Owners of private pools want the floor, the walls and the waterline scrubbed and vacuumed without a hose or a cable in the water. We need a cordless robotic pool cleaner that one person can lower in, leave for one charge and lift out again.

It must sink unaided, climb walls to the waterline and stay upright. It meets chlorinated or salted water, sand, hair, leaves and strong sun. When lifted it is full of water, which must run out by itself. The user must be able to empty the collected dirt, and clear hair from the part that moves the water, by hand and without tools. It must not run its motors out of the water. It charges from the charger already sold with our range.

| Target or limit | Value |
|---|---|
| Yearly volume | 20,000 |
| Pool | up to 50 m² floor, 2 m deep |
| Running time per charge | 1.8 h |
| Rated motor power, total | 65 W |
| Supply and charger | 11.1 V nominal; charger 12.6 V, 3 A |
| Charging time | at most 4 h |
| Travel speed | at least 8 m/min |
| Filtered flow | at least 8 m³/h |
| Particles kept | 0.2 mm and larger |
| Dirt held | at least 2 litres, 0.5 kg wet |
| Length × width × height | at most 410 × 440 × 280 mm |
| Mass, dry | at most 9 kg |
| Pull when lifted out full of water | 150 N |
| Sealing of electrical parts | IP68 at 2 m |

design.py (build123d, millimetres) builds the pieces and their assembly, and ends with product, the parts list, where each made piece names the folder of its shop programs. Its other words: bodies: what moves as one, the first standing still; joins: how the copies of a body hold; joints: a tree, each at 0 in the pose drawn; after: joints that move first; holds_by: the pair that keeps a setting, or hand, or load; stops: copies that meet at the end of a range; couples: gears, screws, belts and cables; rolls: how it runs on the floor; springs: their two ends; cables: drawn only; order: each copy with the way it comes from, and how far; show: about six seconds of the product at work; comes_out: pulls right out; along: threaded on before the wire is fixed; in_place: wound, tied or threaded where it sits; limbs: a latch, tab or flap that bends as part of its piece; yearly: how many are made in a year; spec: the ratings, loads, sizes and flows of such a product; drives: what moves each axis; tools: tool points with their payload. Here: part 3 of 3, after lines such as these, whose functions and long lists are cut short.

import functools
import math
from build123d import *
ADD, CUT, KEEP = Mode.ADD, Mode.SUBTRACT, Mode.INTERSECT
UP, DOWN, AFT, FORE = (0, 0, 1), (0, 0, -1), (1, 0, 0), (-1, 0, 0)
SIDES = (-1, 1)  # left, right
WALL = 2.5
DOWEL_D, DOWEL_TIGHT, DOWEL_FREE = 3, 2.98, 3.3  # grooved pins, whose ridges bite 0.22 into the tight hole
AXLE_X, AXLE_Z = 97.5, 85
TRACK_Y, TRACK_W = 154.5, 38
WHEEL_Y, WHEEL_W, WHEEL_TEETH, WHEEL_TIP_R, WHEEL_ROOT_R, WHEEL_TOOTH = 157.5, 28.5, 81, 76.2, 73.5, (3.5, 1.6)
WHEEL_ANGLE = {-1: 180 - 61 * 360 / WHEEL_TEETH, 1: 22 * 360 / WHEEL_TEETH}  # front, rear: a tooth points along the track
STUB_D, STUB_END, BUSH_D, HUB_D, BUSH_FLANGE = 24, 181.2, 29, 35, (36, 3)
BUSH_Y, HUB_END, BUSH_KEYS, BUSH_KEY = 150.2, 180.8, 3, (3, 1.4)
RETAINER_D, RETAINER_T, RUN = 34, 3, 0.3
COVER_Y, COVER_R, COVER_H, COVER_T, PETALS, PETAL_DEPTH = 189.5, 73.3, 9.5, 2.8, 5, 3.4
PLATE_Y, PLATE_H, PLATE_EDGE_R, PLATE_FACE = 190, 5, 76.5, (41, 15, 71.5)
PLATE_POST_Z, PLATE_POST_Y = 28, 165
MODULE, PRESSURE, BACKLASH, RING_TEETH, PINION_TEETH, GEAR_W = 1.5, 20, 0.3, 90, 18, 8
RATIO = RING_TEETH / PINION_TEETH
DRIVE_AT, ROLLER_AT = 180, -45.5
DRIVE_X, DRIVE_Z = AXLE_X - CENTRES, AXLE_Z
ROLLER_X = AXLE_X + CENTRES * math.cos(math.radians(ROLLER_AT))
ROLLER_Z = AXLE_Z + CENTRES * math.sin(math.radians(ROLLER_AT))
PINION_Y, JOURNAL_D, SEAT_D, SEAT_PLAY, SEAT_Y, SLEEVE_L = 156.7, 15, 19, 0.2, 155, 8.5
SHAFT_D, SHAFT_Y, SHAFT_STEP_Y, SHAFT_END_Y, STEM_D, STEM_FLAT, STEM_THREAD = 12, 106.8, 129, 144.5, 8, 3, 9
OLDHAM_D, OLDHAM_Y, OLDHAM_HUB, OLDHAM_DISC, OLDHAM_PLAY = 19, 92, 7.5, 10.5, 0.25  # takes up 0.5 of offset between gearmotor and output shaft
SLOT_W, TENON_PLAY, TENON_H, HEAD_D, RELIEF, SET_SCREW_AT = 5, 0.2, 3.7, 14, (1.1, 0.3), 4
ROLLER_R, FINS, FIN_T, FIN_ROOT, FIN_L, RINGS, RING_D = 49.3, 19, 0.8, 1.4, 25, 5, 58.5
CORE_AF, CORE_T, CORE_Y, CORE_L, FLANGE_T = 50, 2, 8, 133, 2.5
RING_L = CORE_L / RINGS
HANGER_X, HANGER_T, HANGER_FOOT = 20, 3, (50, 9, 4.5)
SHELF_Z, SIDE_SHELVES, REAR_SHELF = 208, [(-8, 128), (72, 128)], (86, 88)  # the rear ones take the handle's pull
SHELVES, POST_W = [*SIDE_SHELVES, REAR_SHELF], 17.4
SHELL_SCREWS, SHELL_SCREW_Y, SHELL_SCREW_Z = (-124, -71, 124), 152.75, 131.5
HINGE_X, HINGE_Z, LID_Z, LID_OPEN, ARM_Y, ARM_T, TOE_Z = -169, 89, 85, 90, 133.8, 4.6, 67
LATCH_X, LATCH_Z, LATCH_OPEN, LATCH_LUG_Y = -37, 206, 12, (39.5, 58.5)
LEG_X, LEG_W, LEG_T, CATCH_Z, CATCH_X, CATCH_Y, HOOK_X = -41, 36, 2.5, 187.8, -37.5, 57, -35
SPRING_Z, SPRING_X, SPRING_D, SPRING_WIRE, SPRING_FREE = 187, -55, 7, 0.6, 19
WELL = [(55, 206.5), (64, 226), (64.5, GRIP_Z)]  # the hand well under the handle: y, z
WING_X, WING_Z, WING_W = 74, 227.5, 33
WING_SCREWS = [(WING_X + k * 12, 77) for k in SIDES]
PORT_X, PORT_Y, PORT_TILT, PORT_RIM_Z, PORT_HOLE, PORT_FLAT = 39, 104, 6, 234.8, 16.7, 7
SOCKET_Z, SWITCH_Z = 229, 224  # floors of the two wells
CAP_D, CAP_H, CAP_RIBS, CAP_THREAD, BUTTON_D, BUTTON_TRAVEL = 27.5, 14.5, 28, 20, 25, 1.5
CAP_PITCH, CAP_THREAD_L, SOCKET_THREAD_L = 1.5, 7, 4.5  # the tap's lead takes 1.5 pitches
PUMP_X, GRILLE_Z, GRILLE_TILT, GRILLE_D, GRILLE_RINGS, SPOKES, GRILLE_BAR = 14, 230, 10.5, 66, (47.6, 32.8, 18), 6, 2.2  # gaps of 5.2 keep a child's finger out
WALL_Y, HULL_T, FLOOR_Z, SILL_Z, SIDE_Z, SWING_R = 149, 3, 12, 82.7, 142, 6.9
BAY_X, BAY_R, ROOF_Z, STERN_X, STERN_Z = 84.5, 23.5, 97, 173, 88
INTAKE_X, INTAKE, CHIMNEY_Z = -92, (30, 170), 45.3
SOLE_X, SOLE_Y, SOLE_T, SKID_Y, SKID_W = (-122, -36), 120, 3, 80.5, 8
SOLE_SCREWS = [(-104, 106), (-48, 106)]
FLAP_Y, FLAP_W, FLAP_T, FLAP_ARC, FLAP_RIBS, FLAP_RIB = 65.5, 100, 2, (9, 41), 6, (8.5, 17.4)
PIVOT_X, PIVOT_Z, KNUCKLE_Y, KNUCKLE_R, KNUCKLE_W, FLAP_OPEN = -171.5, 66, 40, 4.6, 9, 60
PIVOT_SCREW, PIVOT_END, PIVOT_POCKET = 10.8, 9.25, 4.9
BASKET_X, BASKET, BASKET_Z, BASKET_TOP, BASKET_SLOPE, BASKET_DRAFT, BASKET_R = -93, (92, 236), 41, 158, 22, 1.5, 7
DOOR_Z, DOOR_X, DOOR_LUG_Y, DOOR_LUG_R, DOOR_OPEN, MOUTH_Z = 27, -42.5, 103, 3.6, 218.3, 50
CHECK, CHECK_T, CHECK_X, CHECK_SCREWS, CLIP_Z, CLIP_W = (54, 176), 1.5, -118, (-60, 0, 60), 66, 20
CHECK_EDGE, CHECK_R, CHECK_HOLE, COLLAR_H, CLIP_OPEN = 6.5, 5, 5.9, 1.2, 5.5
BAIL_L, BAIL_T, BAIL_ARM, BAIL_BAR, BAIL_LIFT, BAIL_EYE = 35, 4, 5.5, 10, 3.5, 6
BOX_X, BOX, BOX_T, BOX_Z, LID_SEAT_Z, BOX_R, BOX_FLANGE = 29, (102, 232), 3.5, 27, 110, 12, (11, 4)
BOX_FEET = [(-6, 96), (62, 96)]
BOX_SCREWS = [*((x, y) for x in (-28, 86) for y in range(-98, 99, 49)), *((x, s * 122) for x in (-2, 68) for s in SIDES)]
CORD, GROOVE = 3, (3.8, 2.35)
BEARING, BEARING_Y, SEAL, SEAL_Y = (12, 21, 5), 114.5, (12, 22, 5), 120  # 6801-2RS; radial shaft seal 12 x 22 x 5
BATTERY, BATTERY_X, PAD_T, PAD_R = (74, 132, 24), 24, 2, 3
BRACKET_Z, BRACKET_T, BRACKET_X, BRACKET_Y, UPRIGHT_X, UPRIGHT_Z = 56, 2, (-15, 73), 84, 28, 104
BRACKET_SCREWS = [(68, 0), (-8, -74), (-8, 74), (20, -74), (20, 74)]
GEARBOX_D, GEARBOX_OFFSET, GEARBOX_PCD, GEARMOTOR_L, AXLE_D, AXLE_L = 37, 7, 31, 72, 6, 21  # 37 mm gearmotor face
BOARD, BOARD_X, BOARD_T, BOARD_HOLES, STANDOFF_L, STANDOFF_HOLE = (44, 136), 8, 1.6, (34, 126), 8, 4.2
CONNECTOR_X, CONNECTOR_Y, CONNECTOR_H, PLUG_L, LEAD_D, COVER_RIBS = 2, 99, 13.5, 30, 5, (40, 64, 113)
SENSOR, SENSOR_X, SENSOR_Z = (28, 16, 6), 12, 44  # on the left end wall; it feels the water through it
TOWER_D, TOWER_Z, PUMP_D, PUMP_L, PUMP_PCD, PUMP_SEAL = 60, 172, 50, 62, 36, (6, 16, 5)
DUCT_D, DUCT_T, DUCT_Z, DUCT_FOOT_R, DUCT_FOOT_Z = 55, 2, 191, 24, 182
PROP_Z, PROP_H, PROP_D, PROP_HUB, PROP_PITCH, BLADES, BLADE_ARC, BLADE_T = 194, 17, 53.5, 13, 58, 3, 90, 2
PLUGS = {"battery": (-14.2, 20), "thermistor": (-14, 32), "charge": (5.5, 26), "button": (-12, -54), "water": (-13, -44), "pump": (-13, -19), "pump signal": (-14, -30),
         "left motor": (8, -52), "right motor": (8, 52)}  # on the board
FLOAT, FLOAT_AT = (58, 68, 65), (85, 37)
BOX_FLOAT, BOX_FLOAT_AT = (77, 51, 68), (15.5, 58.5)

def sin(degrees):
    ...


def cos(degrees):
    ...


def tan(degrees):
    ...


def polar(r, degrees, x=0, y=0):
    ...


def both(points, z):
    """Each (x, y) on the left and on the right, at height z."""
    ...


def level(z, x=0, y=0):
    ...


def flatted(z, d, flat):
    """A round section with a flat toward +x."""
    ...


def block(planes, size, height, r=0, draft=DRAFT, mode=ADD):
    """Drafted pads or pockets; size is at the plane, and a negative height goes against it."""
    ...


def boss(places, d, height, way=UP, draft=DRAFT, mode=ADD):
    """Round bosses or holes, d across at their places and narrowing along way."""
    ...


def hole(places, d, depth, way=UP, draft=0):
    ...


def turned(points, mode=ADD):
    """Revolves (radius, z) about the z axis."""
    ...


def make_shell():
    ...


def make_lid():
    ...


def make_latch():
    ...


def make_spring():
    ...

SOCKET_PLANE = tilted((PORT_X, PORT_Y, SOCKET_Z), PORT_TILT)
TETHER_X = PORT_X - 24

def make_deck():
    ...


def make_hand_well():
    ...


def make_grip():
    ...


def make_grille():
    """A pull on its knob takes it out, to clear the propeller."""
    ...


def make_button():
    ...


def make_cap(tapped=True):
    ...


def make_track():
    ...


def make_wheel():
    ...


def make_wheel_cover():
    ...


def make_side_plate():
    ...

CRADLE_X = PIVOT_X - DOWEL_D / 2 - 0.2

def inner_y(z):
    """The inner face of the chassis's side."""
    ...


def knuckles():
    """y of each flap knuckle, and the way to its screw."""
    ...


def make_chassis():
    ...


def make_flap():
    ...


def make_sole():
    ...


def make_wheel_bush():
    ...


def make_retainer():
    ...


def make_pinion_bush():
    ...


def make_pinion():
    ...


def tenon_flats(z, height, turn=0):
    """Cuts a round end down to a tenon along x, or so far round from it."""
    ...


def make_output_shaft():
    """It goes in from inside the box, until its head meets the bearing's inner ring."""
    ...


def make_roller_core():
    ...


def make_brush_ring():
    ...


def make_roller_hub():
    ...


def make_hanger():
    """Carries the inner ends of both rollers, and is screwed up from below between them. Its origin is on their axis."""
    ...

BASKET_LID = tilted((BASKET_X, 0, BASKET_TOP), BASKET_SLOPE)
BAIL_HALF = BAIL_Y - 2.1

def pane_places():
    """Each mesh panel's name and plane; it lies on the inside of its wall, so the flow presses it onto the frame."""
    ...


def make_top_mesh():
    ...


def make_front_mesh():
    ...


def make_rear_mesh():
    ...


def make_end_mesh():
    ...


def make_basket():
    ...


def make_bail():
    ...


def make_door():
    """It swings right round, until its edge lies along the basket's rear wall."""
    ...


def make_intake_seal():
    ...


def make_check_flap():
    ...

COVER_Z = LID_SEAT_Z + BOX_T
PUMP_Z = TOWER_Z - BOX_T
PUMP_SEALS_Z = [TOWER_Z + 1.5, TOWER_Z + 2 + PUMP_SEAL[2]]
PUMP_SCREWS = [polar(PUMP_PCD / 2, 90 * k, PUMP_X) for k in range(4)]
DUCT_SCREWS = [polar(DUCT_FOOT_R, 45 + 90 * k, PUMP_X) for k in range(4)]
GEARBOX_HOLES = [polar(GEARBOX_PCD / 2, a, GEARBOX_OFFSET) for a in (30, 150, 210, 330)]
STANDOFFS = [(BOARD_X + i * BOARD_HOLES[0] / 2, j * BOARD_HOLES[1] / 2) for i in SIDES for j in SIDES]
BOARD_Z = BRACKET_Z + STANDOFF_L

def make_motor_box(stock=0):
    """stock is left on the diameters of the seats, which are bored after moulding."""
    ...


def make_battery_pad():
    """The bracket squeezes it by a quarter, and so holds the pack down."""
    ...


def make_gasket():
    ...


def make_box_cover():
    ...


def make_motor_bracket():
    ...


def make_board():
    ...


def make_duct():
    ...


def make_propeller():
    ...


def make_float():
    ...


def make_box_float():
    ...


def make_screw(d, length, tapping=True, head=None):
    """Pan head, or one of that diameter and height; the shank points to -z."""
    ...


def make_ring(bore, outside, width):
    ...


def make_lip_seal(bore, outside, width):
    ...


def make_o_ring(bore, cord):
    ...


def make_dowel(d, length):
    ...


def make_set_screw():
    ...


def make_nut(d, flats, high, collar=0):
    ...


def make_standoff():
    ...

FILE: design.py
def make_coupling_hub():
    with BuildPart() as hub:
        boss([(0, 0, 0)], OLDHAM_D, OLDHAM_HUB + TENON_H, draft=0)
        tenon_flats(OLDHAM_HUB, TENON_H, 90)
        hole([(0, 0, 0)], AXLE_D + 0.03, OLDHAM_HUB + TENON_H)  # takes the gearmotor's 6 mm D shaft
        hole([(0, 0, SET_SCREW_AT)], 3, OLDHAM_D, AFT)
    return hub.part


def make_coupling_disc():
    with BuildPart() as disc:
        boss([(0, 0, 0)], OLDHAM_D, OLDHAM_DISC, draft=0)
        hole([(0, 0, 0)], AXLE_D + 1.5, OLDHAM_DISC)
        block(Plane.XY, (SLOT_W, 2 * OLDHAM_D), TENON_H, draft=0, mode=CUT)
        block(level(OLDHAM_DISC), (2 * OLDHAM_D, SLOT_W), -TENON_H, draft=0, mode=CUT)
    return disc.part


def make_connector():
    """M12 x 1 at both ends, IEC 61076-2-101."""
    with BuildPart() as connector:
        boss([(0, 0, -8)], 12, 8 + CONNECTOR_H, draft=0)
        with BuildSketch():
            RegularPolygon(7.5, 6, major_radius=False)
        extrude(amount=3.5)
        hole([(0, 0, CONNECTOR_H)], 8.4, 8, DOWN)
        boss([(*polar(2.5, 45 + 90 * k), CONNECTOR_H - 8) for k in range(4)], 1, 6, draft=0)
    return connector.part


def make_lead_plug():
    """Slim enough to pass the deck's holes and the panel nuts."""
    with BuildPart() as body:
        turned([(0, 0), (6, 0), (6, -7), (7.25, -7), (7.25, 6), (6, 6), (6, 7), (6.75, 7), (6.75, 18), (3.75, PLUG_L), (0, PLUG_L)])
    return body.part


def make_water_sensor():
    with BuildPart() as sensor:
        block(Plane.XY, SENSOR[:2], SENSOR[2], 2, 0)
    return sensor.part


def make_gearmotor():
    with BuildPart() as motor:
        for d, z, length in ((GEARBOX_D, 0, 26.5), (GEARBOX_D - 1.2, -26.5, 36), (GEARBOX_D - 3, -62.5, GEARMOTOR_L - 62.5)):  # gearbox, motor, encoder
            boss([(GEARBOX_OFFSET, 0, z)], d, length, DOWN, 0)
        boss([(0, 0, 0)], 12, 6, draft=0)
        hole([(0, 0, -8)], AXLE_D + 0.06, 14)
        hole([(*p, 0) for p in GEARBOX_HOLES], 3, 5, DOWN)
    return motor.part


def make_gearmotor_shaft():
    with BuildPart() as shaft:
        boss([(0, 0, -7.9)], AXLE_D, 15.9, draft=0)
        extrude(flatted(8, AXLE_D, AXLE_D / 2 - 0.5), AXLE_L - 8)
    return shaft.part


def make_pump_motor():
    with BuildPart() as motor:
        boss([(0, 0, 0)], PUMP_D, PUMP_L, DOWN, 0)
        chamfer(motor.edges().filter_by(GeomType.CIRCLE), 1)
        boss([(0, 0, 0)], 15, 1.5, draft=0)
        hole([(0, 0, 1.5)], PUMP_SEAL[0] + 0.06, PUMP_L - 8, DOWN)
        hole([(x - PUMP_X, y, 0) for x, y in PUMP_SCREWS], 4, 7, DOWN)
    return motor.part


def make_pump_rotor():
    seat = PROP_Z - PUMP_Z
    with BuildPart() as rotor:
        boss([(0, 0, seat - 1)], PUMP_SEAL[0], seat + PUMP_L - 10.6, DOWN, 0)
        extrude(flatted(seat - 1, PUMP_SEAL[0], 2.5), PROP_H - 2)  # the nut draws the propeller onto its end
        boss([(0, 0, seat)], 4, PROP_H + 6, draft=0)
    return rotor.part


def make_battery():
    with BuildPart() as battery:
        block(Plane.XY, BATTERY[:2], BATTERY[2], draft=0)
        fillet(battery.edges().filter_by(Axis.X), 9)
    return battery.part


def make_desiccant():
    with BuildPart() as bag:
        block(Plane.XY, (40, 22), 6, 3, 10)
    return bag.part


SOCKET_THREAD_Z = 2 + SOCKET_THREAD_L


def make_socket():
    with BuildPart() as socket:
        top, r = 11.3, CAP_THREAD / 2
        turned([(0, -20), (6, -20), (6, -12), (8, -12), (8, 0), (13, 0), (13, 2), (r, 2), (r, SOCKET_THREAD_Z), (9, SOCKET_THREAD_Z), (9, top),
                (7.8, top), (7.8, top - 0.95), (5.8, top - 0.95), (5.8, top), (5, top), (5, 3), (0, 3)])
        block(level(3, 4.5), (2, 2), 7, draft=0)  # key
        block(level(0, 0, PORT_FLAT + 1), (12, 2), -12, draft=0, mode=CUT)
        boss([(0, s * 2.5, 3) for s in SIDES], 1.6, 6, draft=0)
    return socket.part


def make_switch():
    with BuildPart() as switch:
        turned([(0, -22), (7, -22), (7, -12), (8, -12), (8, 0), (9.5, 0), (9.5, 1.5), (4.05, 1.5), (4.05, -2), (5.5, -2), (5.5, -4 - BUTTON_TRAVEL), (0, -4 - BUTTON_TRAVEL)])
    return switch.part


def make_plunger():
    with BuildPart() as plunger:
        turned([(0, -4), (5.4, -4), (5.4, -2), (4, -2), (4, 8.6), (3.6, 9), (0, 9)])
    return plunger.part


# ---------------------------------------------------------------- assembly

def outward(s, x, y, z, degrees=0):
    """Turns a piece's z out of the side s, and its x so far round from aft toward up."""
    return Plane((x, s * y, z), (cos(degrees), 0, sin(degrees)), (0, s, 0)).location


def facing(at, way):
    return Plane(at, z_dir=way).location


def meshing(at):
    """The angle of the pinion that stands at that angle in the rear wheel's ring, with its flat near the top."""
    pitch = 360 / PINION_TEETH
    return (at + RATIO * (WHEEL_ANGLE[1] - at)) % pitch + 4 * pitch


DRIVE_TURN, ROLLER_TURN = meshing(DRIVE_AT), meshing(ROLLER_AT)
CORNERS = [(s, k) for s in SIDES for k in SIDES]  # left front, left rear, right front, right rear
PINIONS = [(s, *p) for s in SIDES for p in ((DRIVE_X, DRIVE_Z, DRIVE_TURN), (ROLLER_X, ROLLER_Z, ROLLER_TURN))]
BAIL_PLANE = BASKET_LID.offset(BAIL_LIFT)
CAP_PLANE = SOCKET_PLANE.offset(2)
CONNECTORS = [level(COVER_Z + 1, CONNECTOR_X, s * CONNECTOR_Y) for s in SIDES]
SENSOR_PLANE = Plane((SENSOR_X, BOX_T - BOX[1] / 2 + (LID_SEAT_Z - SENSOR_Z) * tan(1), SENSOR_Z), AFT, (0, cos(1), sin(1)))

if __name__ == "__main__":
    track, wheel, cover, wheel_bush, retainer, side_plate = make_track(), make_wheel(), make_wheel_cover(), make_wheel_bush(), make_retainer(), make_side_plate()
    pinion, pinion_bush, shaft, core, brush, hub = make_pinion(), make_pinion_bush(), make_output_shaft(), make_roller_core(), make_brush_ring(), make_roller_hub()
    flap, float_, box_float, end_mesh = make_flap(), make_float(), make_box_float(), make_end_mesh()
    gearmotor, gearmotor_shaft, washer, flat_seal = make_gearmotor(), make_gearmotor_shaft(), make_ring(3.2, 9, 0.8), make_ring(12, 17, 1.25)
    inner_ring, outer_ring = make_ring(BEARING[0], 14.9, BEARING[2]), make_ring(15.3, *BEARING[1:])
    shaft_seal, pump_seal, screw_seal = make_lip_seal(*SEAL), make_lip_seal(*PUMP_SEAL), make_o_ring(4, 1.5)
    long_pin, short_pin, standoff, connector, lead_plug = make_dowel(DOWEL_D, 24), make_dowel(DOWEL_D, 12), make_standoff(), make_connector(), make_lead_plug()
    lock_nut, connector_nut, panel_nut, set_screw = make_nut(4, 7, 3.2, 1.8), make_nut(12, 15, 2.8), make_nut(16, 19, 3), make_set_screw()
    st29x9, st35x13, flanged = make_screw(2.9, 9.5), make_screw(3.5, 13), make_screw(4, 8, False, (9.4, 2.4))
    st42x13, st42x16, st42x32 = make_screw(4.2, 13), make_screw(4.2, 16), make_screw(4.2, 32)
    m3x6, m4x10, coupling_hub, coupling_disc = make_screw(3, 6, False), make_screw(4, 10, False), make_coupling_hub(), make_coupling_disc()
    panes = [plane.location for _, plane in pane_places()]
    assembly = Compound(children=[
        Location() * make_chassis(),  # Chassis-1
        Location() * make_sole(),  # Bottom cover-1
        *[facing(p, DOWN) * st35x13 for p in both(SOLE_SCREWS, FLOOR_Z - SOLE_T)],  # Bottom screw
        Pos(INTAKE_X, 0, CHIMNEY_Z) * make_intake_seal(),  # Intake seal-1
        *[Pos(0, s * FLAP_Y, 0) * flap for s in SIDES],  # Drain flap
        *[facing((CRADLE_X, y + way * PIVOT_SCREW, PIVOT_Z), FORE) * st29x9 for y, way in knuckles()],  # Flap screw
        *[outward(s, 0, PLATE_Y, AXLE_Z) * side_plate for s in SIDES],  # Side plate
        *[facing((0, s * inner_y(AXLE_Z + k * PLATE_POST_Z - 4), AXLE_Z + k * PLATE_POST_Z), (0, -s, 0)) * st42x32 for s, k in CORNERS],  # Plate screw
        *[outward(s, 0, TRACK_Y, AXLE_Z) * track for s in SIDES],  # Track
        *[outward(s, k * AXLE_X, WHEEL_Y, AXLE_Z, WHEEL_ANGLE[k]) * wheel for s, k in CORNERS],  # Wheel
        *[outward(s, k * AXLE_X, BUSH_Y, AXLE_Z, WHEEL_ANGLE[k]) * wheel_bush for s, k in CORNERS],  # Wheel bush
        *[outward(s, k * AXLE_X, COVER_Y, AXLE_Z, WHEEL_ANGLE[k]) * cover for s, k in CORNERS],  # Wheel cover
        *[outward(s, k * AXLE_X, STUB_END, AXLE_Z) * retainer for s, k in CORNERS],  # Retainer
        *[outward(s, k * AXLE_X, STUB_END + RETAINER_T, AXLE_Z) * st42x16 for s, k in CORNERS],  # Axle screw
        *[outward(s, x, SEAT_Y, z) * pinion_bush for s, x, z, _ in PINIONS],  # Pinion bush
        *[outward(s, x, PINION_Y, z, a) * pinion for s, x, z, a in PINIONS],  # Pinion
        *[outward(s, DRIVE_X, SHAFT_END_Y + 3, DRIVE_Z) * m4x10 for s in SIDES],  # Pinion screw
        *[outward(s, ROLLER_X, SHAFT_END_Y + 3, ROLLER_Z) * st35x13 for s in SIDES],  # Roller screw
        *[outward(s, ROLLER_X, CORE_Y, ROLLER_Z, ROLLER_TURN) * core for s in SIDES],  # Roller core
        *[outward(s, ROLLER_X, CORE_Y + k * RING_L, ROLLER_Z, ROLLER_TURN) * brush for s in SIDES for k in range(RINGS)],  # Brush ring
        *[outward(s * k, ROLLER_X, k * y, ROLLER_Z, ROLLER_TURN) * hub for s in SIDES for k, y in ((-1, CORE_Y), (1, CORE_Y + CORE_L))],  # Roller hub
        Pos(ROLLER_X, 0, ROLLER_Z) * make_hanger(),  # Roller hanger-1
        *[facing((ROLLER_X + k * HANGER_X, 0, ROOF_Z - HANGER_FOOT[2]), DOWN) * st35x13 for k in SIDES],  # Hanger screw
        Location() * make_motor_box(),  # Motor box-1
        *[facing(p, DOWN) * st42x13 for p in both(BOX_FEET, FLOOR_Z)],  # Foot screw
        Pos(BATTERY_X, 0, BOX_Z + BOX_T) * make_battery(),  # Battery-1
        Pos(BATTERY_X, 0, BOX_Z + BOX_T + BATTERY[2]) * make_battery_pad(),  # Battery pad-1
        Pos(BOX_X, 97, BOX_Z + BOX_T) * make_desiccant(),  # Desiccant-1

        SENSOR_PLANE.location * make_water_sensor(),  # Water sensor-1
        Pos(0, 0, BRACKET_Z) * make_motor_bracket(),  # Motor bracket-1
        *[Pos(*p, BRACKET_Z + BRACKET_T) * st35x13 for p in BRACKET_SCREWS],  # Bracket screw
        *[Pos(*p, BRACKET_Z) * standoff for p in STANDOFFS],  # Standoff
        Pos(BOARD_X, 0, BOARD_Z) * make_board(),  # Main board-1
        *[Pos(*p, BOARD_Z + BOARD_T) * m3x6 for p in STANDOFFS],  # Board screw
        *[outward(s, DRIVE_X, BRACKET_Y, DRIVE_Z) * gearmotor for s in SIDES],  # Gearmotor
        *[outward(s, DRIVE_X, BRACKET_Y, DRIVE_Z, DRIVE_TURN) * gearmotor_shaft for s in SIDES],  # Gearmotor shaft
        *[outward(s, DRIVE_X + u, BRACKET_Y + BRACKET_T, DRIVE_Z + v) * m3x6 for s in SIDES for u, v in GEARBOX_HOLES],  # Gearmotor screw
        *[outward(s, DRIVE_X, SHAFT_Y, DRIVE_Z, DRIVE_TURN) * shaft for s in SIDES],  # Output shaft
        *[outward(s, DRIVE_X, OLDHAM_Y, DRIVE_Z, DRIVE_TURN) * coupling_hub for s in SIDES],  # Coupling hub
        *[outward(s, DRIVE_X, OLDHAM_Y + OLDHAM_HUB + OLDHAM_PLAY, DRIVE_Z, DRIVE_TURN) * coupling_disc for s in SIDES],  # Coupling disc
        *[outward(s, DRIVE_X, OLDHAM_Y + SET_SCREW_AT, DRIVE_Z, DRIVE_TURN) * Pos(AXLE_D / 2 + 5.5, 0, 0) * Rot(0, 90, 0) * set_screw for s in SIDES],  # Set screw
        *[outward(s, DRIVE_X, BEARING_Y, DRIVE_Z) * outer_ring for s in SIDES],  # Bearing outer ring
        *[outward(s, DRIVE_X, BEARING_Y, DRIVE_Z) * inner_ring for s in SIDES],  # Bearing inner ring
        *[outward(s, DRIVE_X, SEAL_Y, DRIVE_Z) * shaft_seal for s in SIDES],  # Shaft seal
        Pos(BOX_X, 0, LID_SEAT_Z - GROOVE[1] / 2) * make_gasket(),  # Box gasket-1
        Location() * make_box_cover(),  # Box cover-1
        *[Pos(*p, COVER_Z) * st35x13 for p in BOX_SCREWS],  # Cover screw
        *[plane.offset(-1).location * flat_seal for plane in CONNECTORS],  # Connector seal
        CONNECTORS[0].location * connector,  # Button connector-1
        CONNECTORS[1].location * connector,  # Charge connector-1
        CONNECTORS[0].offset(CONNECTOR_H).location * lead_plug,  # Button plug-1
        CONNECTORS[1].offset(CONNECTOR_H).location * lead_plug,  # Charge plug-1
        *[Pos(p) * connector_nut for p in both([(CONNECTOR_X, CONNECTOR_Y)], LID_SEAT_Z - 2.8)],  # Connector nut
        *[Pos(BOX_FLOAT_AT[0], s * BOX_FLOAT_AT[1], COVER_Z) * Rot(0, 0, 90 - 90 * s) * box_float for s in SIDES],  # Box float
        Pos(PUMP_X, 0, PUMP_Z) * make_pump_motor(),  # Pump motor-1
        Pos(PUMP_X, 0, PUMP_Z) * make_pump_rotor(),  # Pump rotor-1
        *[Pos(*p, TOWER_Z - 0.6) * screw_seal for p in PUMP_SCREWS],  # Screw seal
        *[Pos(*p, TOWER_Z) * flanged for p in PUMP_SCREWS],  # Pump screw
        *[Pos(PUMP_X, 0, z) * pump_seal for z in PUMP_SEALS_Z],  # Pump seal
        Pos(PUMP_X, 0, GRILLE_Z) * make_duct(),  # Pump duct-1
        *[Pos(*p, DUCT_FOOT_Z + WALL) * st29x9 for p in DUCT_SCREWS],  # Duct screw
        Pos(PUMP_X, 0, PROP_Z) * make_propeller(),  # Propeller-1
        Pos(PUMP_X, 0, PROP_Z + PROP_H) * lock_nut,  # Propeller nut-1
        Location() * make_shell(),  # Shell-1
        *[outward(s, x, SHELL_SCREW_Y, SHELL_SCREW_Z) * st35x13 for s in SIDES for x in SHELL_SCREWS],  # Shell screw
        Location() * make_deck(),  # Deck-1
        *[facing(p, DOWN) * st35x13 for p in both(SHELVES, SHELF_Z - 3)],  # Deck screw
        Location() * make_grip(),  # Handle grip-1
        Location() * make_hand_well(),  # Hand well-1
        *[facing(p, DOWN) * st29x9 for p in both(WING_SCREWS, WING_Z - WALL)],  # Well screw
        *[Pos(p) * float_ for p in both([FLOAT_AT], WELL[0][1] - WALL)],  # Float
        Pos(PUMP_X, 0, GRILLE_Z) * make_grille(),  # Grille-1
        Pos(PORT_X, -PORT_Y, SWITCH_Z) * make_switch(),  # Power switch-1
        Pos(PORT_X, -PORT_Y, SWITCH_Z) * make_plunger(),  # Switch plunger-1
        Pos(PORT_X, -PORT_Y, SWITCH_Z + 4) * make_button(),  # Button-1
        SOCKET_PLANE.location * make_socket(),  # Charging socket-1
        *[plane.offset(-WALL - 3).location * panel_nut for plane in (level(SWITCH_Z, PORT_X, -PORT_Y), SOCKET_PLANE)],  # Panel nut
        SOCKET_PLANE.offset(10.92).location * make_o_ring(12, 1.5),  # Cap seal-1
        CAP_PLANE.location * make_cap(),  # Charging cap-1
        Location() * make_lid(),  # Lid-1
        *[outward(s, HINGE_X, ARM_Y - 4.4, HINGE_Z) * long_pin for s in SIDES],  # Hinge pin
        Location() * make_latch(),  # Latch-1
        *[outward(s, LATCH_X, LATCH_LUG_Y[0] - 2, LATCH_Z) * long_pin for s in SIDES],  # Latch pin
        facing((SPRING_X, 0, SPRING_Z), AFT) * make_spring(),  # Latch spring-1
        Location() * make_basket(),  # Basket-1
        panes[0] * make_top_mesh(),  # Top mesh-1
        panes[1] * make_front_mesh(),  # Front mesh-1
        panes[2] * make_rear_mesh(),  # Rear mesh-1
        *[place * end_mesh for place in panes[3:]],  # End mesh
        BAIL_PLANE.location * make_bail(),  # Basket handle-1
        *[outward(s, BAIL_PLANE.origin.X, BAIL_HALF - BAIL_EYE, BAIL_PLANE.origin.Z) * short_pin for s in SIDES],  # Handle pin
        Location() * make_door(),  # Basket door-1
        *[outward(s, DOOR_X, DOOR_LUG_Y - 6, BASKET_Z) * short_pin for s in SIDES],  # Door pin
        Pos(CHECK_X, 0, MOUTH_Z) * make_check_flap(),  # Check flap-1
        *[Pos(CHECK_X, y, MOUTH_Z + COLLAR_H) * washer for y in CHECK_SCREWS],  # Check flap washer
        *[Pos(CHECK_X, y, MOUTH_Z + COLLAR_H + 0.8) * st29x9 for y in CHECK_SCREWS],  # Check flap screw
    ])


# ---------------------------------------------------------------- product

DARK, PALE, GREY, BLUE, BLACK, WHITE = "#4a4b4e plastic", "#dedce6 plastic", "#858688 plastic", "#8fc1e3 plastic", "#262628 plastic", "white plastic"
LEFT, RIGHT = (0, -1, 0), (0, 1, 0)
GEARMOTOR = "geared DC motor 37 mm 12 V 10 W, 50:1, with Hall encoder, 125 rpm, 0.45 N m"
PUMP_MOTOR = "brushless DC motor 50 mm 12 V 45 W 3000 rpm with built-in driver, two ball bearings, stainless shaft"
SWITCH = "sealed momentary push switch M16 IP68 24 V 1 A with red and blue lamp, potted, with moulded-on lead"


def copies(name, *numbers):
    return [f"{name}-{k}" for k in numbers]


def every(name, count):
    return copies(name, *range(1, count + 1))


def made(name, material, finish, **more):
    return {name: {"folder": name.lower().replace(" ", "_"), "material": material, "finish": finish, **more}}


def bought(what, *names, finish="stainless steel", **more):
    return {name: {"bought": what, "finish": finish, **more} for name in names}


def thread(male, d, pitch, start, end):
    return {"male": male, "d": d, "pitch": pitch, "from": start, "to": end}


def hinge(name, on, moves, at, axis, **more):
    return {"name": name, "type": "hinge", "on": on, "moves": moves, "at": at, "axis": axis, **more}


def put(names, way, travel):
    return {"put": [names] if isinstance(names, str) else names, "from": way, "travel": travel}


def each_side(step):
    """The steps that step(s, n) gives for the left (n = 1) and for the right (n = 2)."""
    return [one for n, s in enumerate(SIDES, 1) for one in step(s, n)]


def lead(d, *points, finish="black rubber"):
    return {"d": d, "finish": finish, "through": [["frame", at, way] for at, way in points]}


def plug(name):
    u, v = PLUGS[name]
    return (BOARD_X + u, v, BOARD_Z + BOARD_T), DOWN


def roller_steps(s, n):
    out = (0, s, 0)
    return [put(f"Roller core-{n}", out, 10), put(f"Roller hub-{2 * n - 1}", (0, -s, 0), 20),
            *(put(f"Brush ring-{RINGS * (n - 1) + k + 1}", out, CORE_L - k * RING_L + 5) for k in range(RINGS)), put(f"Roller hub-{2 * n}", out, 20)]


HANDS = list(zip(SIDES, ("left", "right"), (1, 2)))
LID_UP = {"latch": LATCH_OPEN, "lid": LID_OPEN}
LIFT = 190
MESHES = ["Top mesh-1", "Front mesh-1", "Rear mesh-1", *every("End mesh", 2)]
SLOT_WAY = Vector(cos(DRIVE_TURN), 0, sin(DRIVE_TURN))  # along the output shafts' tenons

product = {
    "name": "Cordless tracked pool cleaner",
    "yearly": 20000,
    "pieces": {
        **made("Chassis", "ABS", "#3a3b3d plastic"),
        **made("Bottom cover", "ABS", "#3a3b3d plastic"),
        **made("Drain flap", "PP", "#3a3b3d plastic"),
        **made("Side plate", "ASA", GREY),
        **made("Track", "rubber EPDM", "black rubber"),  # 75 Shore A
        **made("Wheel", "acetal (POM)", BLACK),
        **made("Wheel bush", "acetal (POM)", WHITE),
        **made("Wheel cover", "ASA", GREY),
        **made("Retainer", "acetal (POM)", WHITE),
        **made("Pinion bush", "acetal (POM)", WHITE),
        **made("Pinion", "acetal (POM)", WHITE),
        **made("Roller core", "aluminium 6063-T6", "anodised aluminium"),
        **made("Brush ring", "TPE", BLACK),
        **made("Roller hub", "acetal (POM)", BLACK),
        **made("Roller hanger", "ABS", BLACK),
        **made("Motor box", "PC-ABS V0", BLACK),
        **made("Box cover", "PC-ABS V0", BLACK),
        **made("Box gasket", "silicone", "#d9772b rubber"),
        **made("Battery pad", "foam", "#2a2a2a fabric"),
        **made("Motor bracket", "galvanised steel DX51D", "zinc steel"),
        **made("Main board", "FR4", "green plastic"),
        **made("Output shaft", "stainless steel 316", "stainless steel"),
        **made("Pump duct", "ABS", BLUE),
        **made("Propeller", "PP-GF30", BLACK),
        **made("Shell", "ASA", PALE),
        **made("Deck", "ASA", DARK),
        **made("Handle grip", "ASA", DARK),
        **made("Hand well", "ASA", DARK),
        **made("Float", "foam", "#5a5a5a plastic"),  # closed cells, 60 g/l
        **made("Box float", "foam", "#5a5a5a plastic"),
        **made("Grille", "ASA", DARK),
        **made("Button", "PC", BLUE),  # translucent: the switch's lamp lights it
        **made("Charging cap", "PC", "clear", threads=[thread(False, CAP_THREAD, CAP_PITCH, (0, 0, 0), (0, 0, CAP_THREAD_L))]),
        **made("Lid", "ASA", DARK),
        **made("Latch", "ASA", BLUE),
        **made("Latch spring", "stainless steel 304", "stainless steel"),
        **made("Basket", "PP", WHITE),
        **made("Top mesh", "fabric", "#c9ccd0 fabric"),  # PP monofilament, 180 micron
        **made("Front mesh", "fabric", "#c9ccd0 fabric"),
        **made("Rear mesh", "fabric", "#c9ccd0 fabric"),
        **made("End mesh", "fabric", "#c9ccd0 fabric"),
        **made("Basket handle", "PP", WHITE),
        **made("Basket door", "PP", WHITE),
        **made("Check flap", "silicone", "black rubber"),
        **made("Intake seal", "foam", "#2a2a2a fabric"),  # soft EPDM, self-adhesive: about 15 N squeeze it
        **bought(GEARMOTOR, "Gearmotor", finish="zinc steel", grams=290, threads=[thread(False, 3, 0.5, (*p, 0), (*p, -5)) for p in GEARBOX_HOLES]),
        **bought(GEARMOTOR, "Gearmotor shaft", grams=6),
        **bought(PUMP_MOTOR, "Pump motor", finish="blackened steel", grams=520, threads=[thread(False, 4, 0.7, (x - PUMP_X, y, 0), (x - PUMP_X, y, -7)) for x, y in PUMP_SCREWS]),
        **bought(PUMP_MOTOR, "Pump rotor", grams=22, threads=[thread(True, 4, 0.7, (0, 0, PROP_Z - PUMP_Z + PROP_H + 6), (0, 0, PROP_Z - PUMP_Z + PROP_H - 3))]),
        **bought("lithium-ion battery pack 11.1 V 9200 mAh, 3S2P 21700 cells, with protection board and thermistor", "Battery", finish="blue plastic", grams=490),
        **bought("silica gel bag 5 g", "Desiccant", finish=WHITE, grams=5),
        **bought(SWITCH, "Power switch", finish=BLACK, grams=12, threads=[thread(True, 16, 1, (0, 0, 0), (0, 0, -12))]),
        **bought(SWITCH, "Switch plunger", finish=BLACK, grams=1),
        **bought("sealed 2-pin keyed charging socket M16 IP68 24 V 5 A, potted, with moulded-on lead", "Charging socket", finish=BLACK, grams=16,
                 threads=[thread(True, 16, 1, (0, 0, 0), (0, 0, -12)), thread(True, CAP_THREAD, CAP_PITCH, (0, 0, SOCKET_THREAD_Z), (0, 0, 2))]),
        **bought("stainless panel nut M16 x 1", "Panel nut", grams=3, threads=[thread(False, 16, 1, (0, 0, 0), (0, 0, 3))]),
        **bought("radial shaft seal 12 x 22 x 5 double lip NBR, greased", "Shaft seal", finish="black rubber", material="rubber NBR", grams=3),
        **bought("radial shaft seal 6 x 16 x 5 double lip NBR, greased", "Pump seal", finish="black rubber", material="rubber NBR", grams=2),
        **bought("ORING 4x1.5", "Screw seal", finish="black rubber"),
        **bought("ORING 12x1.5", "Cap seal", finish="black rubber"),
        **bought("BEARING 6801", "Bearing outer ring", "Bearing inner ring"),
        **bought("Oldham coupling hub 19 mm, aluminium, bore 6", "Coupling hub", finish="anodised aluminium", grams=6,
                 threads=[thread(False, 3, 0.5, (OLDHAM_D / 2, 0, SET_SCREW_AT), (AXLE_D / 2, 0, SET_SCREW_AT))]),
        **bought("Oldham coupling disc 19 mm, acetal, through bore, 1.7 N m", "Coupling disc", finish=BLACK, grams=3),
        **bought("capacitive liquid sensor 3.3 V 5 mA, self-adhesive, with lead", "Water sensor", finish=WHITE, grams=5),
        **{name: piece for use, coding in (("Button", "A"), ("Charge", "B")) for name, piece in {
            **bought(f"sealed panel connector M12, 4 pins, {coding}-coded, IP68 4 A, potted, with lead", f"{use} connector", grams=12,
                     threads=[thread(True, 12, 1, (0, 0, 0), (0, 0, -8)), thread(True, 12, 1, (0, 0, CONNECTOR_H), (0, 0, CONNECTOR_H - 8))]),
            **bought(f"cable plug M12, {coding}-coded, IP68 4 A, moulded onto its lead", f"{use} plug", finish=BLACK, grams=10, threads=[thread(False, 12, 1, (0, 0, -7), (0, 0, 0))])}.items()},
        **bought("sealing washer 12 x 17 x 1.25 NBR", "Connector seal", finish="black rubber", material="rubber NBR", grams=0.2),
        **bought("brass locknut M12 x 1, 15 across flats", "Connector nut", grams=2, threads=[thread(False, 12, 1, (0, 0, 0), (0, 0, 2.8))]),
        **bought("STANDOFF M3x8", "Standoff"),
        **bought("stainless grooved pin 3 x 24, ISO 8745", "Hinge pin", "Latch pin", grams=1.3),  # drawn without their ridges
        **bought("stainless grooved pin 3 x 12, ISO 8745", "Door pin", "Handle pin", grams=0.7),
        **bought("stainless washer 3.2 x 9 x 0.8, ISO 7093", "Check flap washer", grams=0.4),
        **bought("ISO4026 M3x6", "Set screw"),  # this and every machine screw without a lock nut has a locking patch
        **bought("ISO10511 M4", "Propeller nut"),
        **bought("ISO7045 M3x6", "Board screw", "Gearmotor screw"),
        **bought("stainless flange-head screw M4 x 8, cross recess, head 9.4", "Pump screw", grams=1.8, threads=[thread(True, 4, 0.7, (0, 0, 0), (0, 0, -8))]),
        **bought("ISO7045 M4x10", "Pinion screw"),
        **bought("TAPPING 2.9x9.5", "Flap screw", "Duct screw", "Well screw", "Check flap screw"),
        **bought("TAPPING 3.5x13", "Bottom screw", "Shell screw", "Roller screw", "Hanger screw", "Bracket screw", "Cover screw", "Deck screw"),
        **bought("TAPPING 4.2x13", "Foot screw"),
        **bought("TAPPING 4.2x16", "Axle screw"),
        **bought("TAPPING 4.2x32", "Plate screw"),
    },
    "bodies": {
        "frame": ["Chassis-1"],
        **{f"{hand} {end} wheel": [f"{name}-{2 * n - k}" for name in ("Wheel", "Wheel bush", "Wheel cover")] for _, hand, n in HANDS for k, end in ((1, "front"), (0, "rear"))},
        **{f"{hand} pinion": [f"Pinion-{2 * n - 1}", *(f"{name}-{n}" for name in ("Pinion screw", "Output shaft", "Bearing inner ring", "Coupling disc", "Coupling hub", "Set screw", "Gearmotor shaft"))]
           for _, hand, n in HANDS},
        **{f"{hand} roller": [f"Pinion-{2 * n}", f"Roller screw-{n}", f"Roller core-{n}", *copies("Roller hub", 2 * n - 1, 2 * n), *every("Brush ring", RINGS * n)[-RINGS:]] for _, hand, n in HANDS},
        **{f"{hand} flap": [f"Drain flap-{n}"] for _, hand, n in HANDS},
        "propeller": ["Propeller-1", "Pump rotor-1", "Propeller nut-1"],
        "lid": ["Lid-1", "Latch spring-1"],
        "latch": ["Latch-1", *every("Latch pin", 2)],
        "basket": ["Basket-1", *MESHES],
        "basket handle": ["Basket handle-1", *every("Handle pin", 2)],
        "basket door": ["Basket door-1", *every("Door pin", 2), "Check flap-1", *every("Check flap washer", 3), *every("Check flap screw", 3)],
        "button": ["Button-1", "Switch plunger-1"],
        "cap": ["Charging cap-1"],
    },
    "joins": [
        *([f"Wheel cover-{k}", f"Wheel-{k}", "snap"] for k in range(1, 5)),
        *([f"Roller hub-{k}", f"Roller core-{(k + 1) // 2}", "press"] for k in range(1, 5)),  # a push fit: the octagon drives, and hanger and pinion shut it in
        *([name, "Motor bracket-1", "press"] for name in every("Standoff", 4)),  # self-clinching
        *([name, "Motor box-1", "press"] for name in every("Bearing outer ring", 2) + every("Shaft seal", 2)),
        *([f"Bearing inner ring-{k}", f"Output shaft-{k}", "press"] for k in (1, 2)),  # a snug sliding fit on the ground shaft, which can be drawn out
        *([name, "Box cover-1", "press"] for name in every("Pump seal", 2)),
        *([name, "Shell-1", "press"] for name in every("Hinge pin", 2)),
        *([name, "Latch-1", "press"] for name in every("Latch pin", 2)),
        *([name, "Basket door-1", "press"] for name in every("Door pin", 2)),
        *([name, "Basket handle-1", "press"] for name in every("Handle pin", 2)),
        *([name, "Hand well-1", "glue"] for name in every("Float", 2)),
        *([name, "Basket-1", "weld"] for name in MESHES),  # ultrasonically, once the frame has shrunk
        *([name, "Box cover-1", "glue"] for name in every("Box float", 2)),
        *([name, "Motor box-1", "glue"] for name in ("Desiccant-1", "Water sensor-1")),  # by double-sided tape
        ["Intake seal-1", "Chassis-1", "glue"],
        ["Grille-1", "Deck-1", "snap"],
        ["Button-1", "Switch plunger-1", "glue"],
        ["Battery pad-1", "Battery-1", "glue"],
    ],
    "joints": [
        *(joint for s, hand, n in HANDS for joint in (
            hinge(f"{hand} track", "frame", f"{hand} rear wheel", (AXLE_X, s * WHEEL_Y, AXLE_Z), RIGHT),
            hinge(f"{hand} idler", "frame", f"{hand} front wheel", (-AXLE_X, s * WHEEL_Y, AXLE_Z), RIGHT),
            hinge(f"{hand} pinion", "frame", f"{hand} pinion", (DRIVE_X, s * BEARING_Y, DRIVE_Z), RIGHT),
            hinge(f"{hand} roller", "frame", f"{hand} roller", (ROLLER_X, s * SEAT_Y, ROLLER_Z), RIGHT),
            hinge(f"{hand} flap", "frame", f"{hand} flap", (PIVOT_X, s * FLAP_Y, PIVOT_Z), RIGHT, range=[0, FLAP_OPEN], holds_by="load"))),
        hinge("pump", "frame", "propeller", (PUMP_X, 0, PUMP_Z), DOWN),
        hinge("lid", "frame", "lid", (HINGE_X, 0, HINGE_Z), LEFT, range=[0, LID_OPEN], after={"latch": LATCH_OPEN}, holds_by="hand"),
        hinge("latch", "lid", "latch", (LATCH_X, 0, LATCH_Z), RIGHT, range=[0, LATCH_OPEN]),
        {"name": "basket", "type": "slide", "on": "frame", "moves": "basket", "at": (BASKET_X, 0, BASKET_Z), "axis": UP, "range": [0, LIFT], "after": LID_UP, "comes_out": True, "holds_by": "hand"},
        hinge("basket handle", "basket", "basket handle", BAIL_PLANE.origin, LEFT, range=[0, 180], after=LID_UP, holds_by="hand"),
        hinge("basket door", "basket", "basket door", (DOOR_X, 0, BASKET_Z), LEFT, range=[0, DOOR_OPEN], after={**LID_UP, "basket": LIFT + 130, "clip": CLIP_OPEN}, holds_by=["Basket door-1", "Basket-1"]),
        {"name": "button", "type": "slide", "on": "frame", "moves": "button", "at": (PORT_X, -PORT_Y, SWITCH_Z), "axis": DOWN, "range": [0, BUTTON_TRAVEL], "holds_by": ["Switch plunger-1", "Power switch-1"]},
        {"name": "cap", "type": "screw", "on": "frame", "moves": "cap", "at": CAP_PLANE.origin, "axis": CAP_PLANE.z_dir, "pitch": CAP_PITCH, "range": [0, 2340], "comes_out": True},
    ],
    "limbs": [
        {"name": "clip", "of": "Basket door-1", "box": [(BASKET_X - BASKET[0] / 2 - 6, -CLIP_W, BASKET_Z + 1), (BASKET_X - BASKET[0] / 2 - 0.3, CLIP_W, CLIP_Z + 12)],
         "at": (BASKET_X - BASKET[0] / 2 - 2.3, 0, BASKET_Z + 1), "axis": LEFT, "range": [0, CLIP_OPEN]},
        {"name": "check flap", "of": "Check flap-1", "box": [(4.5, -CHECK[1], -1), (CHECK[0], CHECK[1], 3)], "at": (CHECK_X + 4.5, 0, MOUTH_Z + CHECK_T / 2), "axis": LEFT, "range": [0, 50]},
    ],
    "stops": [
        *({"joint": f"{hand} flap", "at": at, "between": [f"Drain flap-{n}", "Chassis-1"]} for _, hand, n in HANDS for at in (0, FLAP_OPEN)),
        {"joint": "lid", "at": 0, "between": ["Lid-1", "Deck-1"]},
        {"joint": "lid", "at": LID_OPEN, "between": ["Lid-1", "Shell-1"]},
        *({"joint": "latch", "at": at, "between": ["Latch-1", "Lid-1"]} for at in (0, LATCH_OPEN)),
        {"joint": "basket", "at": 0, "between": ["Basket door-1", "Chassis-1"]},
        *({"joint": "basket handle", "at": at, "between": ["Basket handle-1", "Basket-1"]} for at in (0, 180)),
        *({"joint": "basket door", "at": at, "between": ["Basket door-1", "Basket-1"]} for at in (0, DOOR_OPEN)),
        *({"joint": "button", "at": at, "between": ["Switch plunger-1", "Power switch-1"]} for at in (0, BUTTON_TRAVEL)),
    ],
    "couples": [couple for _, hand, n in HANDS for couple in (
        {"follows": f"{hand} pinion", "drive": f"{hand} track", "ratio": RATIO, "between": [f"Pinion-{2 * n - 1}", f"Wheel-{2 * n}"]},
        {"follows": f"{hand} roller", "drive": f"{hand} track", "ratio": RATIO, "between": [f"Pinion-{2 * n}", f"Wheel-{2 * n}"]},
        {"follows": f"{hand} idler", "drive": f"{hand} track", "between": copies("Wheel", 2 * n - 1, 2 * n), "belt": f"Track-{n}"})],
    # Track: 0.45 N m x 5 x 0.9 = 2 N m, shared with its roller, at 23 rpm on 11.1 V: 11 m/min.
    # Pump: held at 2600 rpm down to 10.4 V, 58 mm of pitch in a 55 mm duct move about 12.6 m3/h against the grille, 9 through the basket and the rest through the hull's seams.
    #   Its jet and the suction press the tracks on with about 8.5 N, four times the robot's weight under water.
    # Power: 65 W at most; the pump's 38 W, 5 W for each track and 1 W of logic drain nine tenths of the 102 Wh in 110 minutes.
    "drives": [
        *({"joint": f"{hand} track", "by": [f"Gearmotor-{n}", f"Gearmotor shaft-{n}"], "rated": 2, "peak": 5, "speed": 138, "brake": False} for _, hand, n in HANDS),
        {"joint": "pump", "by": ["Pump motor-1", "Pump rotor-1"], "rated": 0.12, "peak": 0.17, "speed": 15600, "brake": False},
    ],
    "tools": [{"on": "Basket door-1", "at": (INTAKE_X, 0, MOUTH_Z), "payload_kg": 0.5}],  # an estimate of a basket of wet debris
    # The brushes lead, and sweep the dirt under the hull to the intake. The tracks lie on the floor, and their wheels give the travel
    "rolls": {"along": AFT, "wheels": [[f"{hand} {joint}", f"Wheel-{2 * n - k}"] for _, hand, n in HANDS for k, joint in enumerate(("track", "idler"))], "driven_by": "left track"},
    "springs": [{"copy": "Latch spring-1", "from": ["lid", (SPRING_X, 0, SPRING_Z)], "to": ["latch", (LEG_X, 0, SPRING_Z)]}],
    # Rails: BATT, 11.1 V from the pack through a 10 A fuse, 4.5 A running; VM, the same behind a MOSFET that the button turns on and the controller
    #   holds, so that a second press, the cycle's end or a low pack cuts all drives and the logic; 3V3, 60 mA from a regulator that diodes feed from VM or CHG;
    #   CHG, from a 12.6 V 3 A constant-current, constant-voltage charger. Two MOSFETs back to back join CHG to the pack only while the controller
    #   finds it between 0 and 45 C and not yet full; it opens them once a second to see if the charger is still there. VM is off while it charges.
    # Gearmotors: one DRV8871 bridge each (0.9 A, limited to 2.1 A), with encoder supply and both phases, by a six-core lead.
    # Pump motor: its built-in driver takes 4 A (6 A at the start) from VM by a two-core lead; speed and tacho go by a second lead.
    # The pack's thermistor goes to an analogue input; the gyroscope is on the board. No motor runs unless the water sensor is wet. The button's lead
    #   has four cores: contact, two lamps and return. There is no brake and no fan.
    # The top's two leads are plugged on through the lid's opening. The cover's leads have loops, so that it lifts 90 mm for the plugs on the board.
    # The last of the list is the cap's tether, no lead
    "cables": [
        lead(4, ((0.5, BATTERY[1] / 2, 43), RIGHT), ((0.5, 85, 43), RIGHT), ((-6, 103, 62), UP), ((-13, 84, 82), LEFT), ((-12, 40, 92), LEFT), plug("battery"), finish="red rubber"),
        lead(2, ((6, BATTERY[1] / 2, 49), RIGHT), ((6, 82, 49), RIGHT), ((0, 91, 60), UP), ((-4, 60, 84), LEFT), plug("thermistor"), finish="white rubber"),
        *(lead(4, ((DRIVE_X + GEARBOX_OFFSET - 17, s * 17, DRIVE_Z), FORE), ((BOARD_X + 11, s * 32, DRIVE_Z + 1), (0, s, 0)), plug(f"{hand} motor")) for s, hand, _ in HANDS),
        lead(3.6, ((PUMP_X + 6, -10, PUMP_Z - PUMP_L), DOWN), ((22, -28, 94), LEFT), ((22, -64, 94), LEFT), ((6, -80, 94), FORE), ((-10, -64, 94), RIGHT), ((-8, -40, 90), RIGHT),
             plug("pump"), finish="red rubber"),
        lead(2, ((PUMP_X - 2, -17, PUMP_Z - PUMP_L), DOWN), ((13, -28, 98), LEFT), ((14, -66, 98), LEFT), ((6, -74, 98), FORE), ((-2, -66, 98), RIGHT), ((-3, -44, 92), RIGHT),
             plug("pump signal"), finish="white rubber"),
        lead(2, (SENSOR_PLANE.from_local_coords((-SENSOR[0] / 2, 0, SENSOR[2] / 2)), FORE), ((-13, -107, 58), UP), ((-13, -92, 78), RIGHT), ((-14, -58, 84), RIGHT), plug("water"), finish="white rubber"),
        lead(3, (CONNECTORS[0].offset(-8).origin, DOWN), ((21, -102, 66), DOWN), ((7, -97, 52), FORE), ((-7, -94, 67), UP), ((-6, -74, 87), RIGHT), plug("button")),
        lead(3, (CONNECTORS[1].offset(-8).origin, DOWN), ((-1, 108, 76), DOWN), ((11, 105, 63), AFT), ((23, 100, 76), UP), ((17, 78, 94), LEFT), ((10, 46, 94), LEFT), plug("charge")),
        *(lead(LEAD_D, (end.origin, -end.z_dir), ((44, s * 126, 156), DOWN), ((23, s * 131, 136), FORE), ((CONNECTOR_X, s * 137, 159), UP), ((CONNECTOR_X, s * 118, 178), (0, -s, 0)),
               (top.offset(CONNECTOR_H + PLUG_L).origin, DOWN))
          for s, top, end in zip(SIDES, CONNECTORS, (level(SWITCH_Z - 22, PORT_X, -PORT_Y), SOCKET_PLANE.offset(-20)))),
        {"d": 1.5, "finish": "clear", "through": [["cap", CAP_PLANE.offset(CAP_H + 0.5).origin, (-1, 0, 0.6)], ["frame", (TETHER_X + 2, PORT_Y, 252), FORE],
                                                  ["frame", (TETHER_X - 5, PORT_Y, 241), DOWN], ["frame", (TETHER_X, PORT_Y, SOCKET_Z - 3), DOWN]]},
    ],
    "order": [
        {"group": "drive set", "steps": [
            put("Motor bracket-1", UP, 10), put(every("Standoff", 4), DOWN, 12),
            *each_side(lambda s, n: [{"put": [f"Gearmotor-{n}", f"Gearmotor shaft-{n}"], "path": [(0, -s * (AXLE_L + 1), 0), (0, 0, 60)]}, put(every("Gearmotor screw", 4 * n)[-4:], (0, s, 0), 12),
                                     put(f"Coupling hub-{n}", (0, s, 0), 16), put(f"Set screw-{n}", SLOT_WAY, 10), put(f"Coupling disc-{n}", (0, s, 0), 10)]),
            put("Main board-1", UP, 50), put(every("Board screw", 4), UP, 12)]},
        {"group": "pump", "steps": [
            put("Box cover-1", UP, 10), put(every("Connector seal", 2), UP, 10), put(["Button connector-1", "Charge connector-1"], UP, 15), put(every("Connector nut", 2), DOWN, 15),
            put(["Pump motor-1", "Pump rotor-1"], DOWN, 115),
            put(every("Screw seal", 4), UP, 15), put(every("Pump screw", 4), UP, 20), put("Pump seal-1", UP, 45), put("Pump seal-2", UP, 40),
            put("Pump duct-1", UP, 40), put(every("Duct screw", 4), UP, 60), put("Propeller-1", UP, 45), put("Propeller nut-1", UP, 30)]},
        {"group": "motor unit", "steps": [
            put("Motor box-1", UP, 10), put("Water sensor-1", RIGHT, 10), put("Desiccant-1", UP, 90),
            *each_side(lambda s, n: [put([f"Bearing outer ring-{n}", f"Bearing inner ring-{n}"], (0, s, 0), 16), put(f"Output shaft-{n}", (0, -s, 0), 36), put(f"Shaft seal-{n}", (0, s, 0), 28)]),
            put("Battery-1", UP, 90), put("Battery pad-1", UP, 70),
            {"put": ["@drive set"], "path": [SLOT_WAY * 18, (0, 0, 45)]}, put(every("Bracket screw", 5), UP, 60),  # five screws free the pack: the discs slide off the shafts' tenons
            put("Box gasket-1", UP, 8), put("@pump", UP, 15), put(every("Cover screw", len(BOX_SCREWS)), UP, 18), put(every("Box float", 2), UP, 110)]},
        *({"group": f"{hand} roller", "steps": roller_steps(s, n)} for s, hand, n in HANDS),
        {"group": "rollers", "steps": [put("Roller hanger-1", UP, 10), *(put(f"@{hand} roller", (0, s, 0), 22) for s, hand, _ in HANDS)]},
        {"group": "deck", "steps": [
            put("Deck-1", UP, 10), put("Grille-1", UP, 30), put("Handle grip-1", DOWN, 45), put("Hand well-1", DOWN, 45), put(every("Well screw", 4), DOWN, 25),
            put(["Power switch-1", "Switch plunger-1"], UP, 40), put("Panel nut-1", DOWN, 25), put("Button-1", UP, 15),
            put("Charging socket-1", SOCKET_PLANE.z_dir, 30), put("Panel nut-2", -SOCKET_PLANE.z_dir, 25), put("Cap seal-1", SOCKET_PLANE.z_dir, 8)]},
        {"group": "top", "steps": [put("Shell-1", UP, 10), put("@deck", UP, 55), put(every("Deck screw", 6), DOWN, 20), put(every("Float", 2), DOWN, 125)]},
        {"group": "door", "steps": [put("Basket door-1", UP, 10), put("Check flap-1", UP, 20), put(every("Check flap washer", 3), UP, 10), put(every("Check flap screw", 3), UP, 20)]},
        {"group": "basket", "steps": [
            put("Basket-1", UP, 10), put(MESHES, DOWN, 140), put("Basket handle-1", BASKET_LID.z_dir, 15), put("@door", DOWN, 35),
            *each_side(lambda s, n: [put([f"Door pin-{n}", f"Handle pin-{n}"], (0, s, 0), 75)])]},
        {"group": "lid", "steps": [
            put("Lid-1", UP, 10), put("Latch-1", AFT, 35),
            *each_side(lambda s, n: [put(f"Latch pin-{n}", (0, s, 0), 110)]), put("Latch spring-1", DOWN, 20)]},
        {"put": ["Chassis-1"]},
        *each_side(lambda s, n: [put(copies("Pinion bush", 2 * n - 1, 2 * n), (0, s, 0), 15)]),
        put("Bottom cover-1", DOWN, 25), put(every("Bottom screw", 4), DOWN, 15), put("Intake seal-1", UP, 105),
        put(every("Drain flap", 2), FORE, 25), put(every("Flap screw", 4), FORE, 15),
        *each_side(lambda s, n: [put(f"Side plate-{n}", (0, s, 0), 25), put(copies("Plate screw", 2 * n - 1, 2 * n), (0, -s, 0), 36)]),
        put("@rollers", DOWN, 100), put(every("Hanger screw", 2), DOWN, 20),
        put("@motor unit", UP, 135), put(every("Foot screw", 4), DOWN, 20),
        *each_side(lambda s, n: [put(copies("Pinion", 2 * n - 1, 2 * n), (0, s, 0), 55), put([f"Pinion screw-{n}", f"Roller screw-{n}"], (0, s, 0), 35)]),
        put("@top", UP, 160),
        *each_side(lambda s, n: [put(every("Shell screw", 3 * n)[-3:], (0, s, 0), 18)]),
        put(["Button plug-1", "Charge plug-1"], UP, 12),
        put("@basket", UP, 215),
        {"put": ["@lid"], "path": [(-3, 0, 0), (0, 0, 160)]},
        *each_side(lambda s, n: [put(f"Hinge pin-{n}", (0, s, 0), 30)]),
        *({"group": f"wheel {k}", "steps": [put(f"Wheel-{k}", UP, 10), put(f"Wheel bush-{k}", (0, -s, 0), 35)]} for k, (s, _) in enumerate(CORNERS, 1)),
        *each_side(lambda s, n: [*(put(f"@wheel {k}", (0, s, 0), 48) for k in (2 * n - 1, 2 * n)), put(copies("Retainer", 2 * n - 1, 2 * n), (0, s, 0), 15),
                                 put(copies("Axle screw", 2 * n - 1, 2 * n), (0, s, 0), 25), {"put": [f"Track-{n}"], "in_place": "wound"},  # an endless loop, stretched over both wheels
                                 put(copies("Wheel cover", 2 * n - 1, 2 * n), (0, s, 0), 25)]),
        put("Charging cap-1", CAP_PLANE.z_dir, 15),
    ],
    "show": [
        {"move": {"button": BUTTON_TRAVEL}, "seconds": 0.3},
        {"move": {"button": 0, "pump": 1440, "check flap": 40}, "seconds": 0.5},
        {"move": {"left track": 240, "right track": 240, "pump": 7200}, "seconds": 2, "steady": True},
        {"move": {"left track": 150, "right track": 150, "pump": 9720}, "seconds": 0.8, "steady": True},
        {"move": {"check flap": 0, "left flap": 45, "right flap": 45, "latch": LATCH_OPEN}, "seconds": 0.6},
        {"move": {"lid": LID_OPEN}, "seconds": 0.8},
        {"move": {"basket handle": 68, "left flap": 0, "right flap": 0}, "seconds": 0.4},
        {"move": {"basket": 130}, "seconds": 0.9},
    ],
    "spec": {
        "size": [367, 398, 251], "grams": 8000, "volts": 11.1, "watts": 65, "ip": 68, "run_hours": 1.8,
        "flows": [{"of": "water", "bar": 0.02, "in": (INTAKE_X, 0, FLOOR_Z + 4), "out": (PUMP_X, 20, PROP_Z + PROP_H + 6), "open": {"check flap": 40}, "shut": {"check flap": 0}, "bore": 10}],
        "loads": [{"on": "Handle grip-1", "newtons": 150, "way": UP}],  # the robot and the water that has yet to drain
    },
}
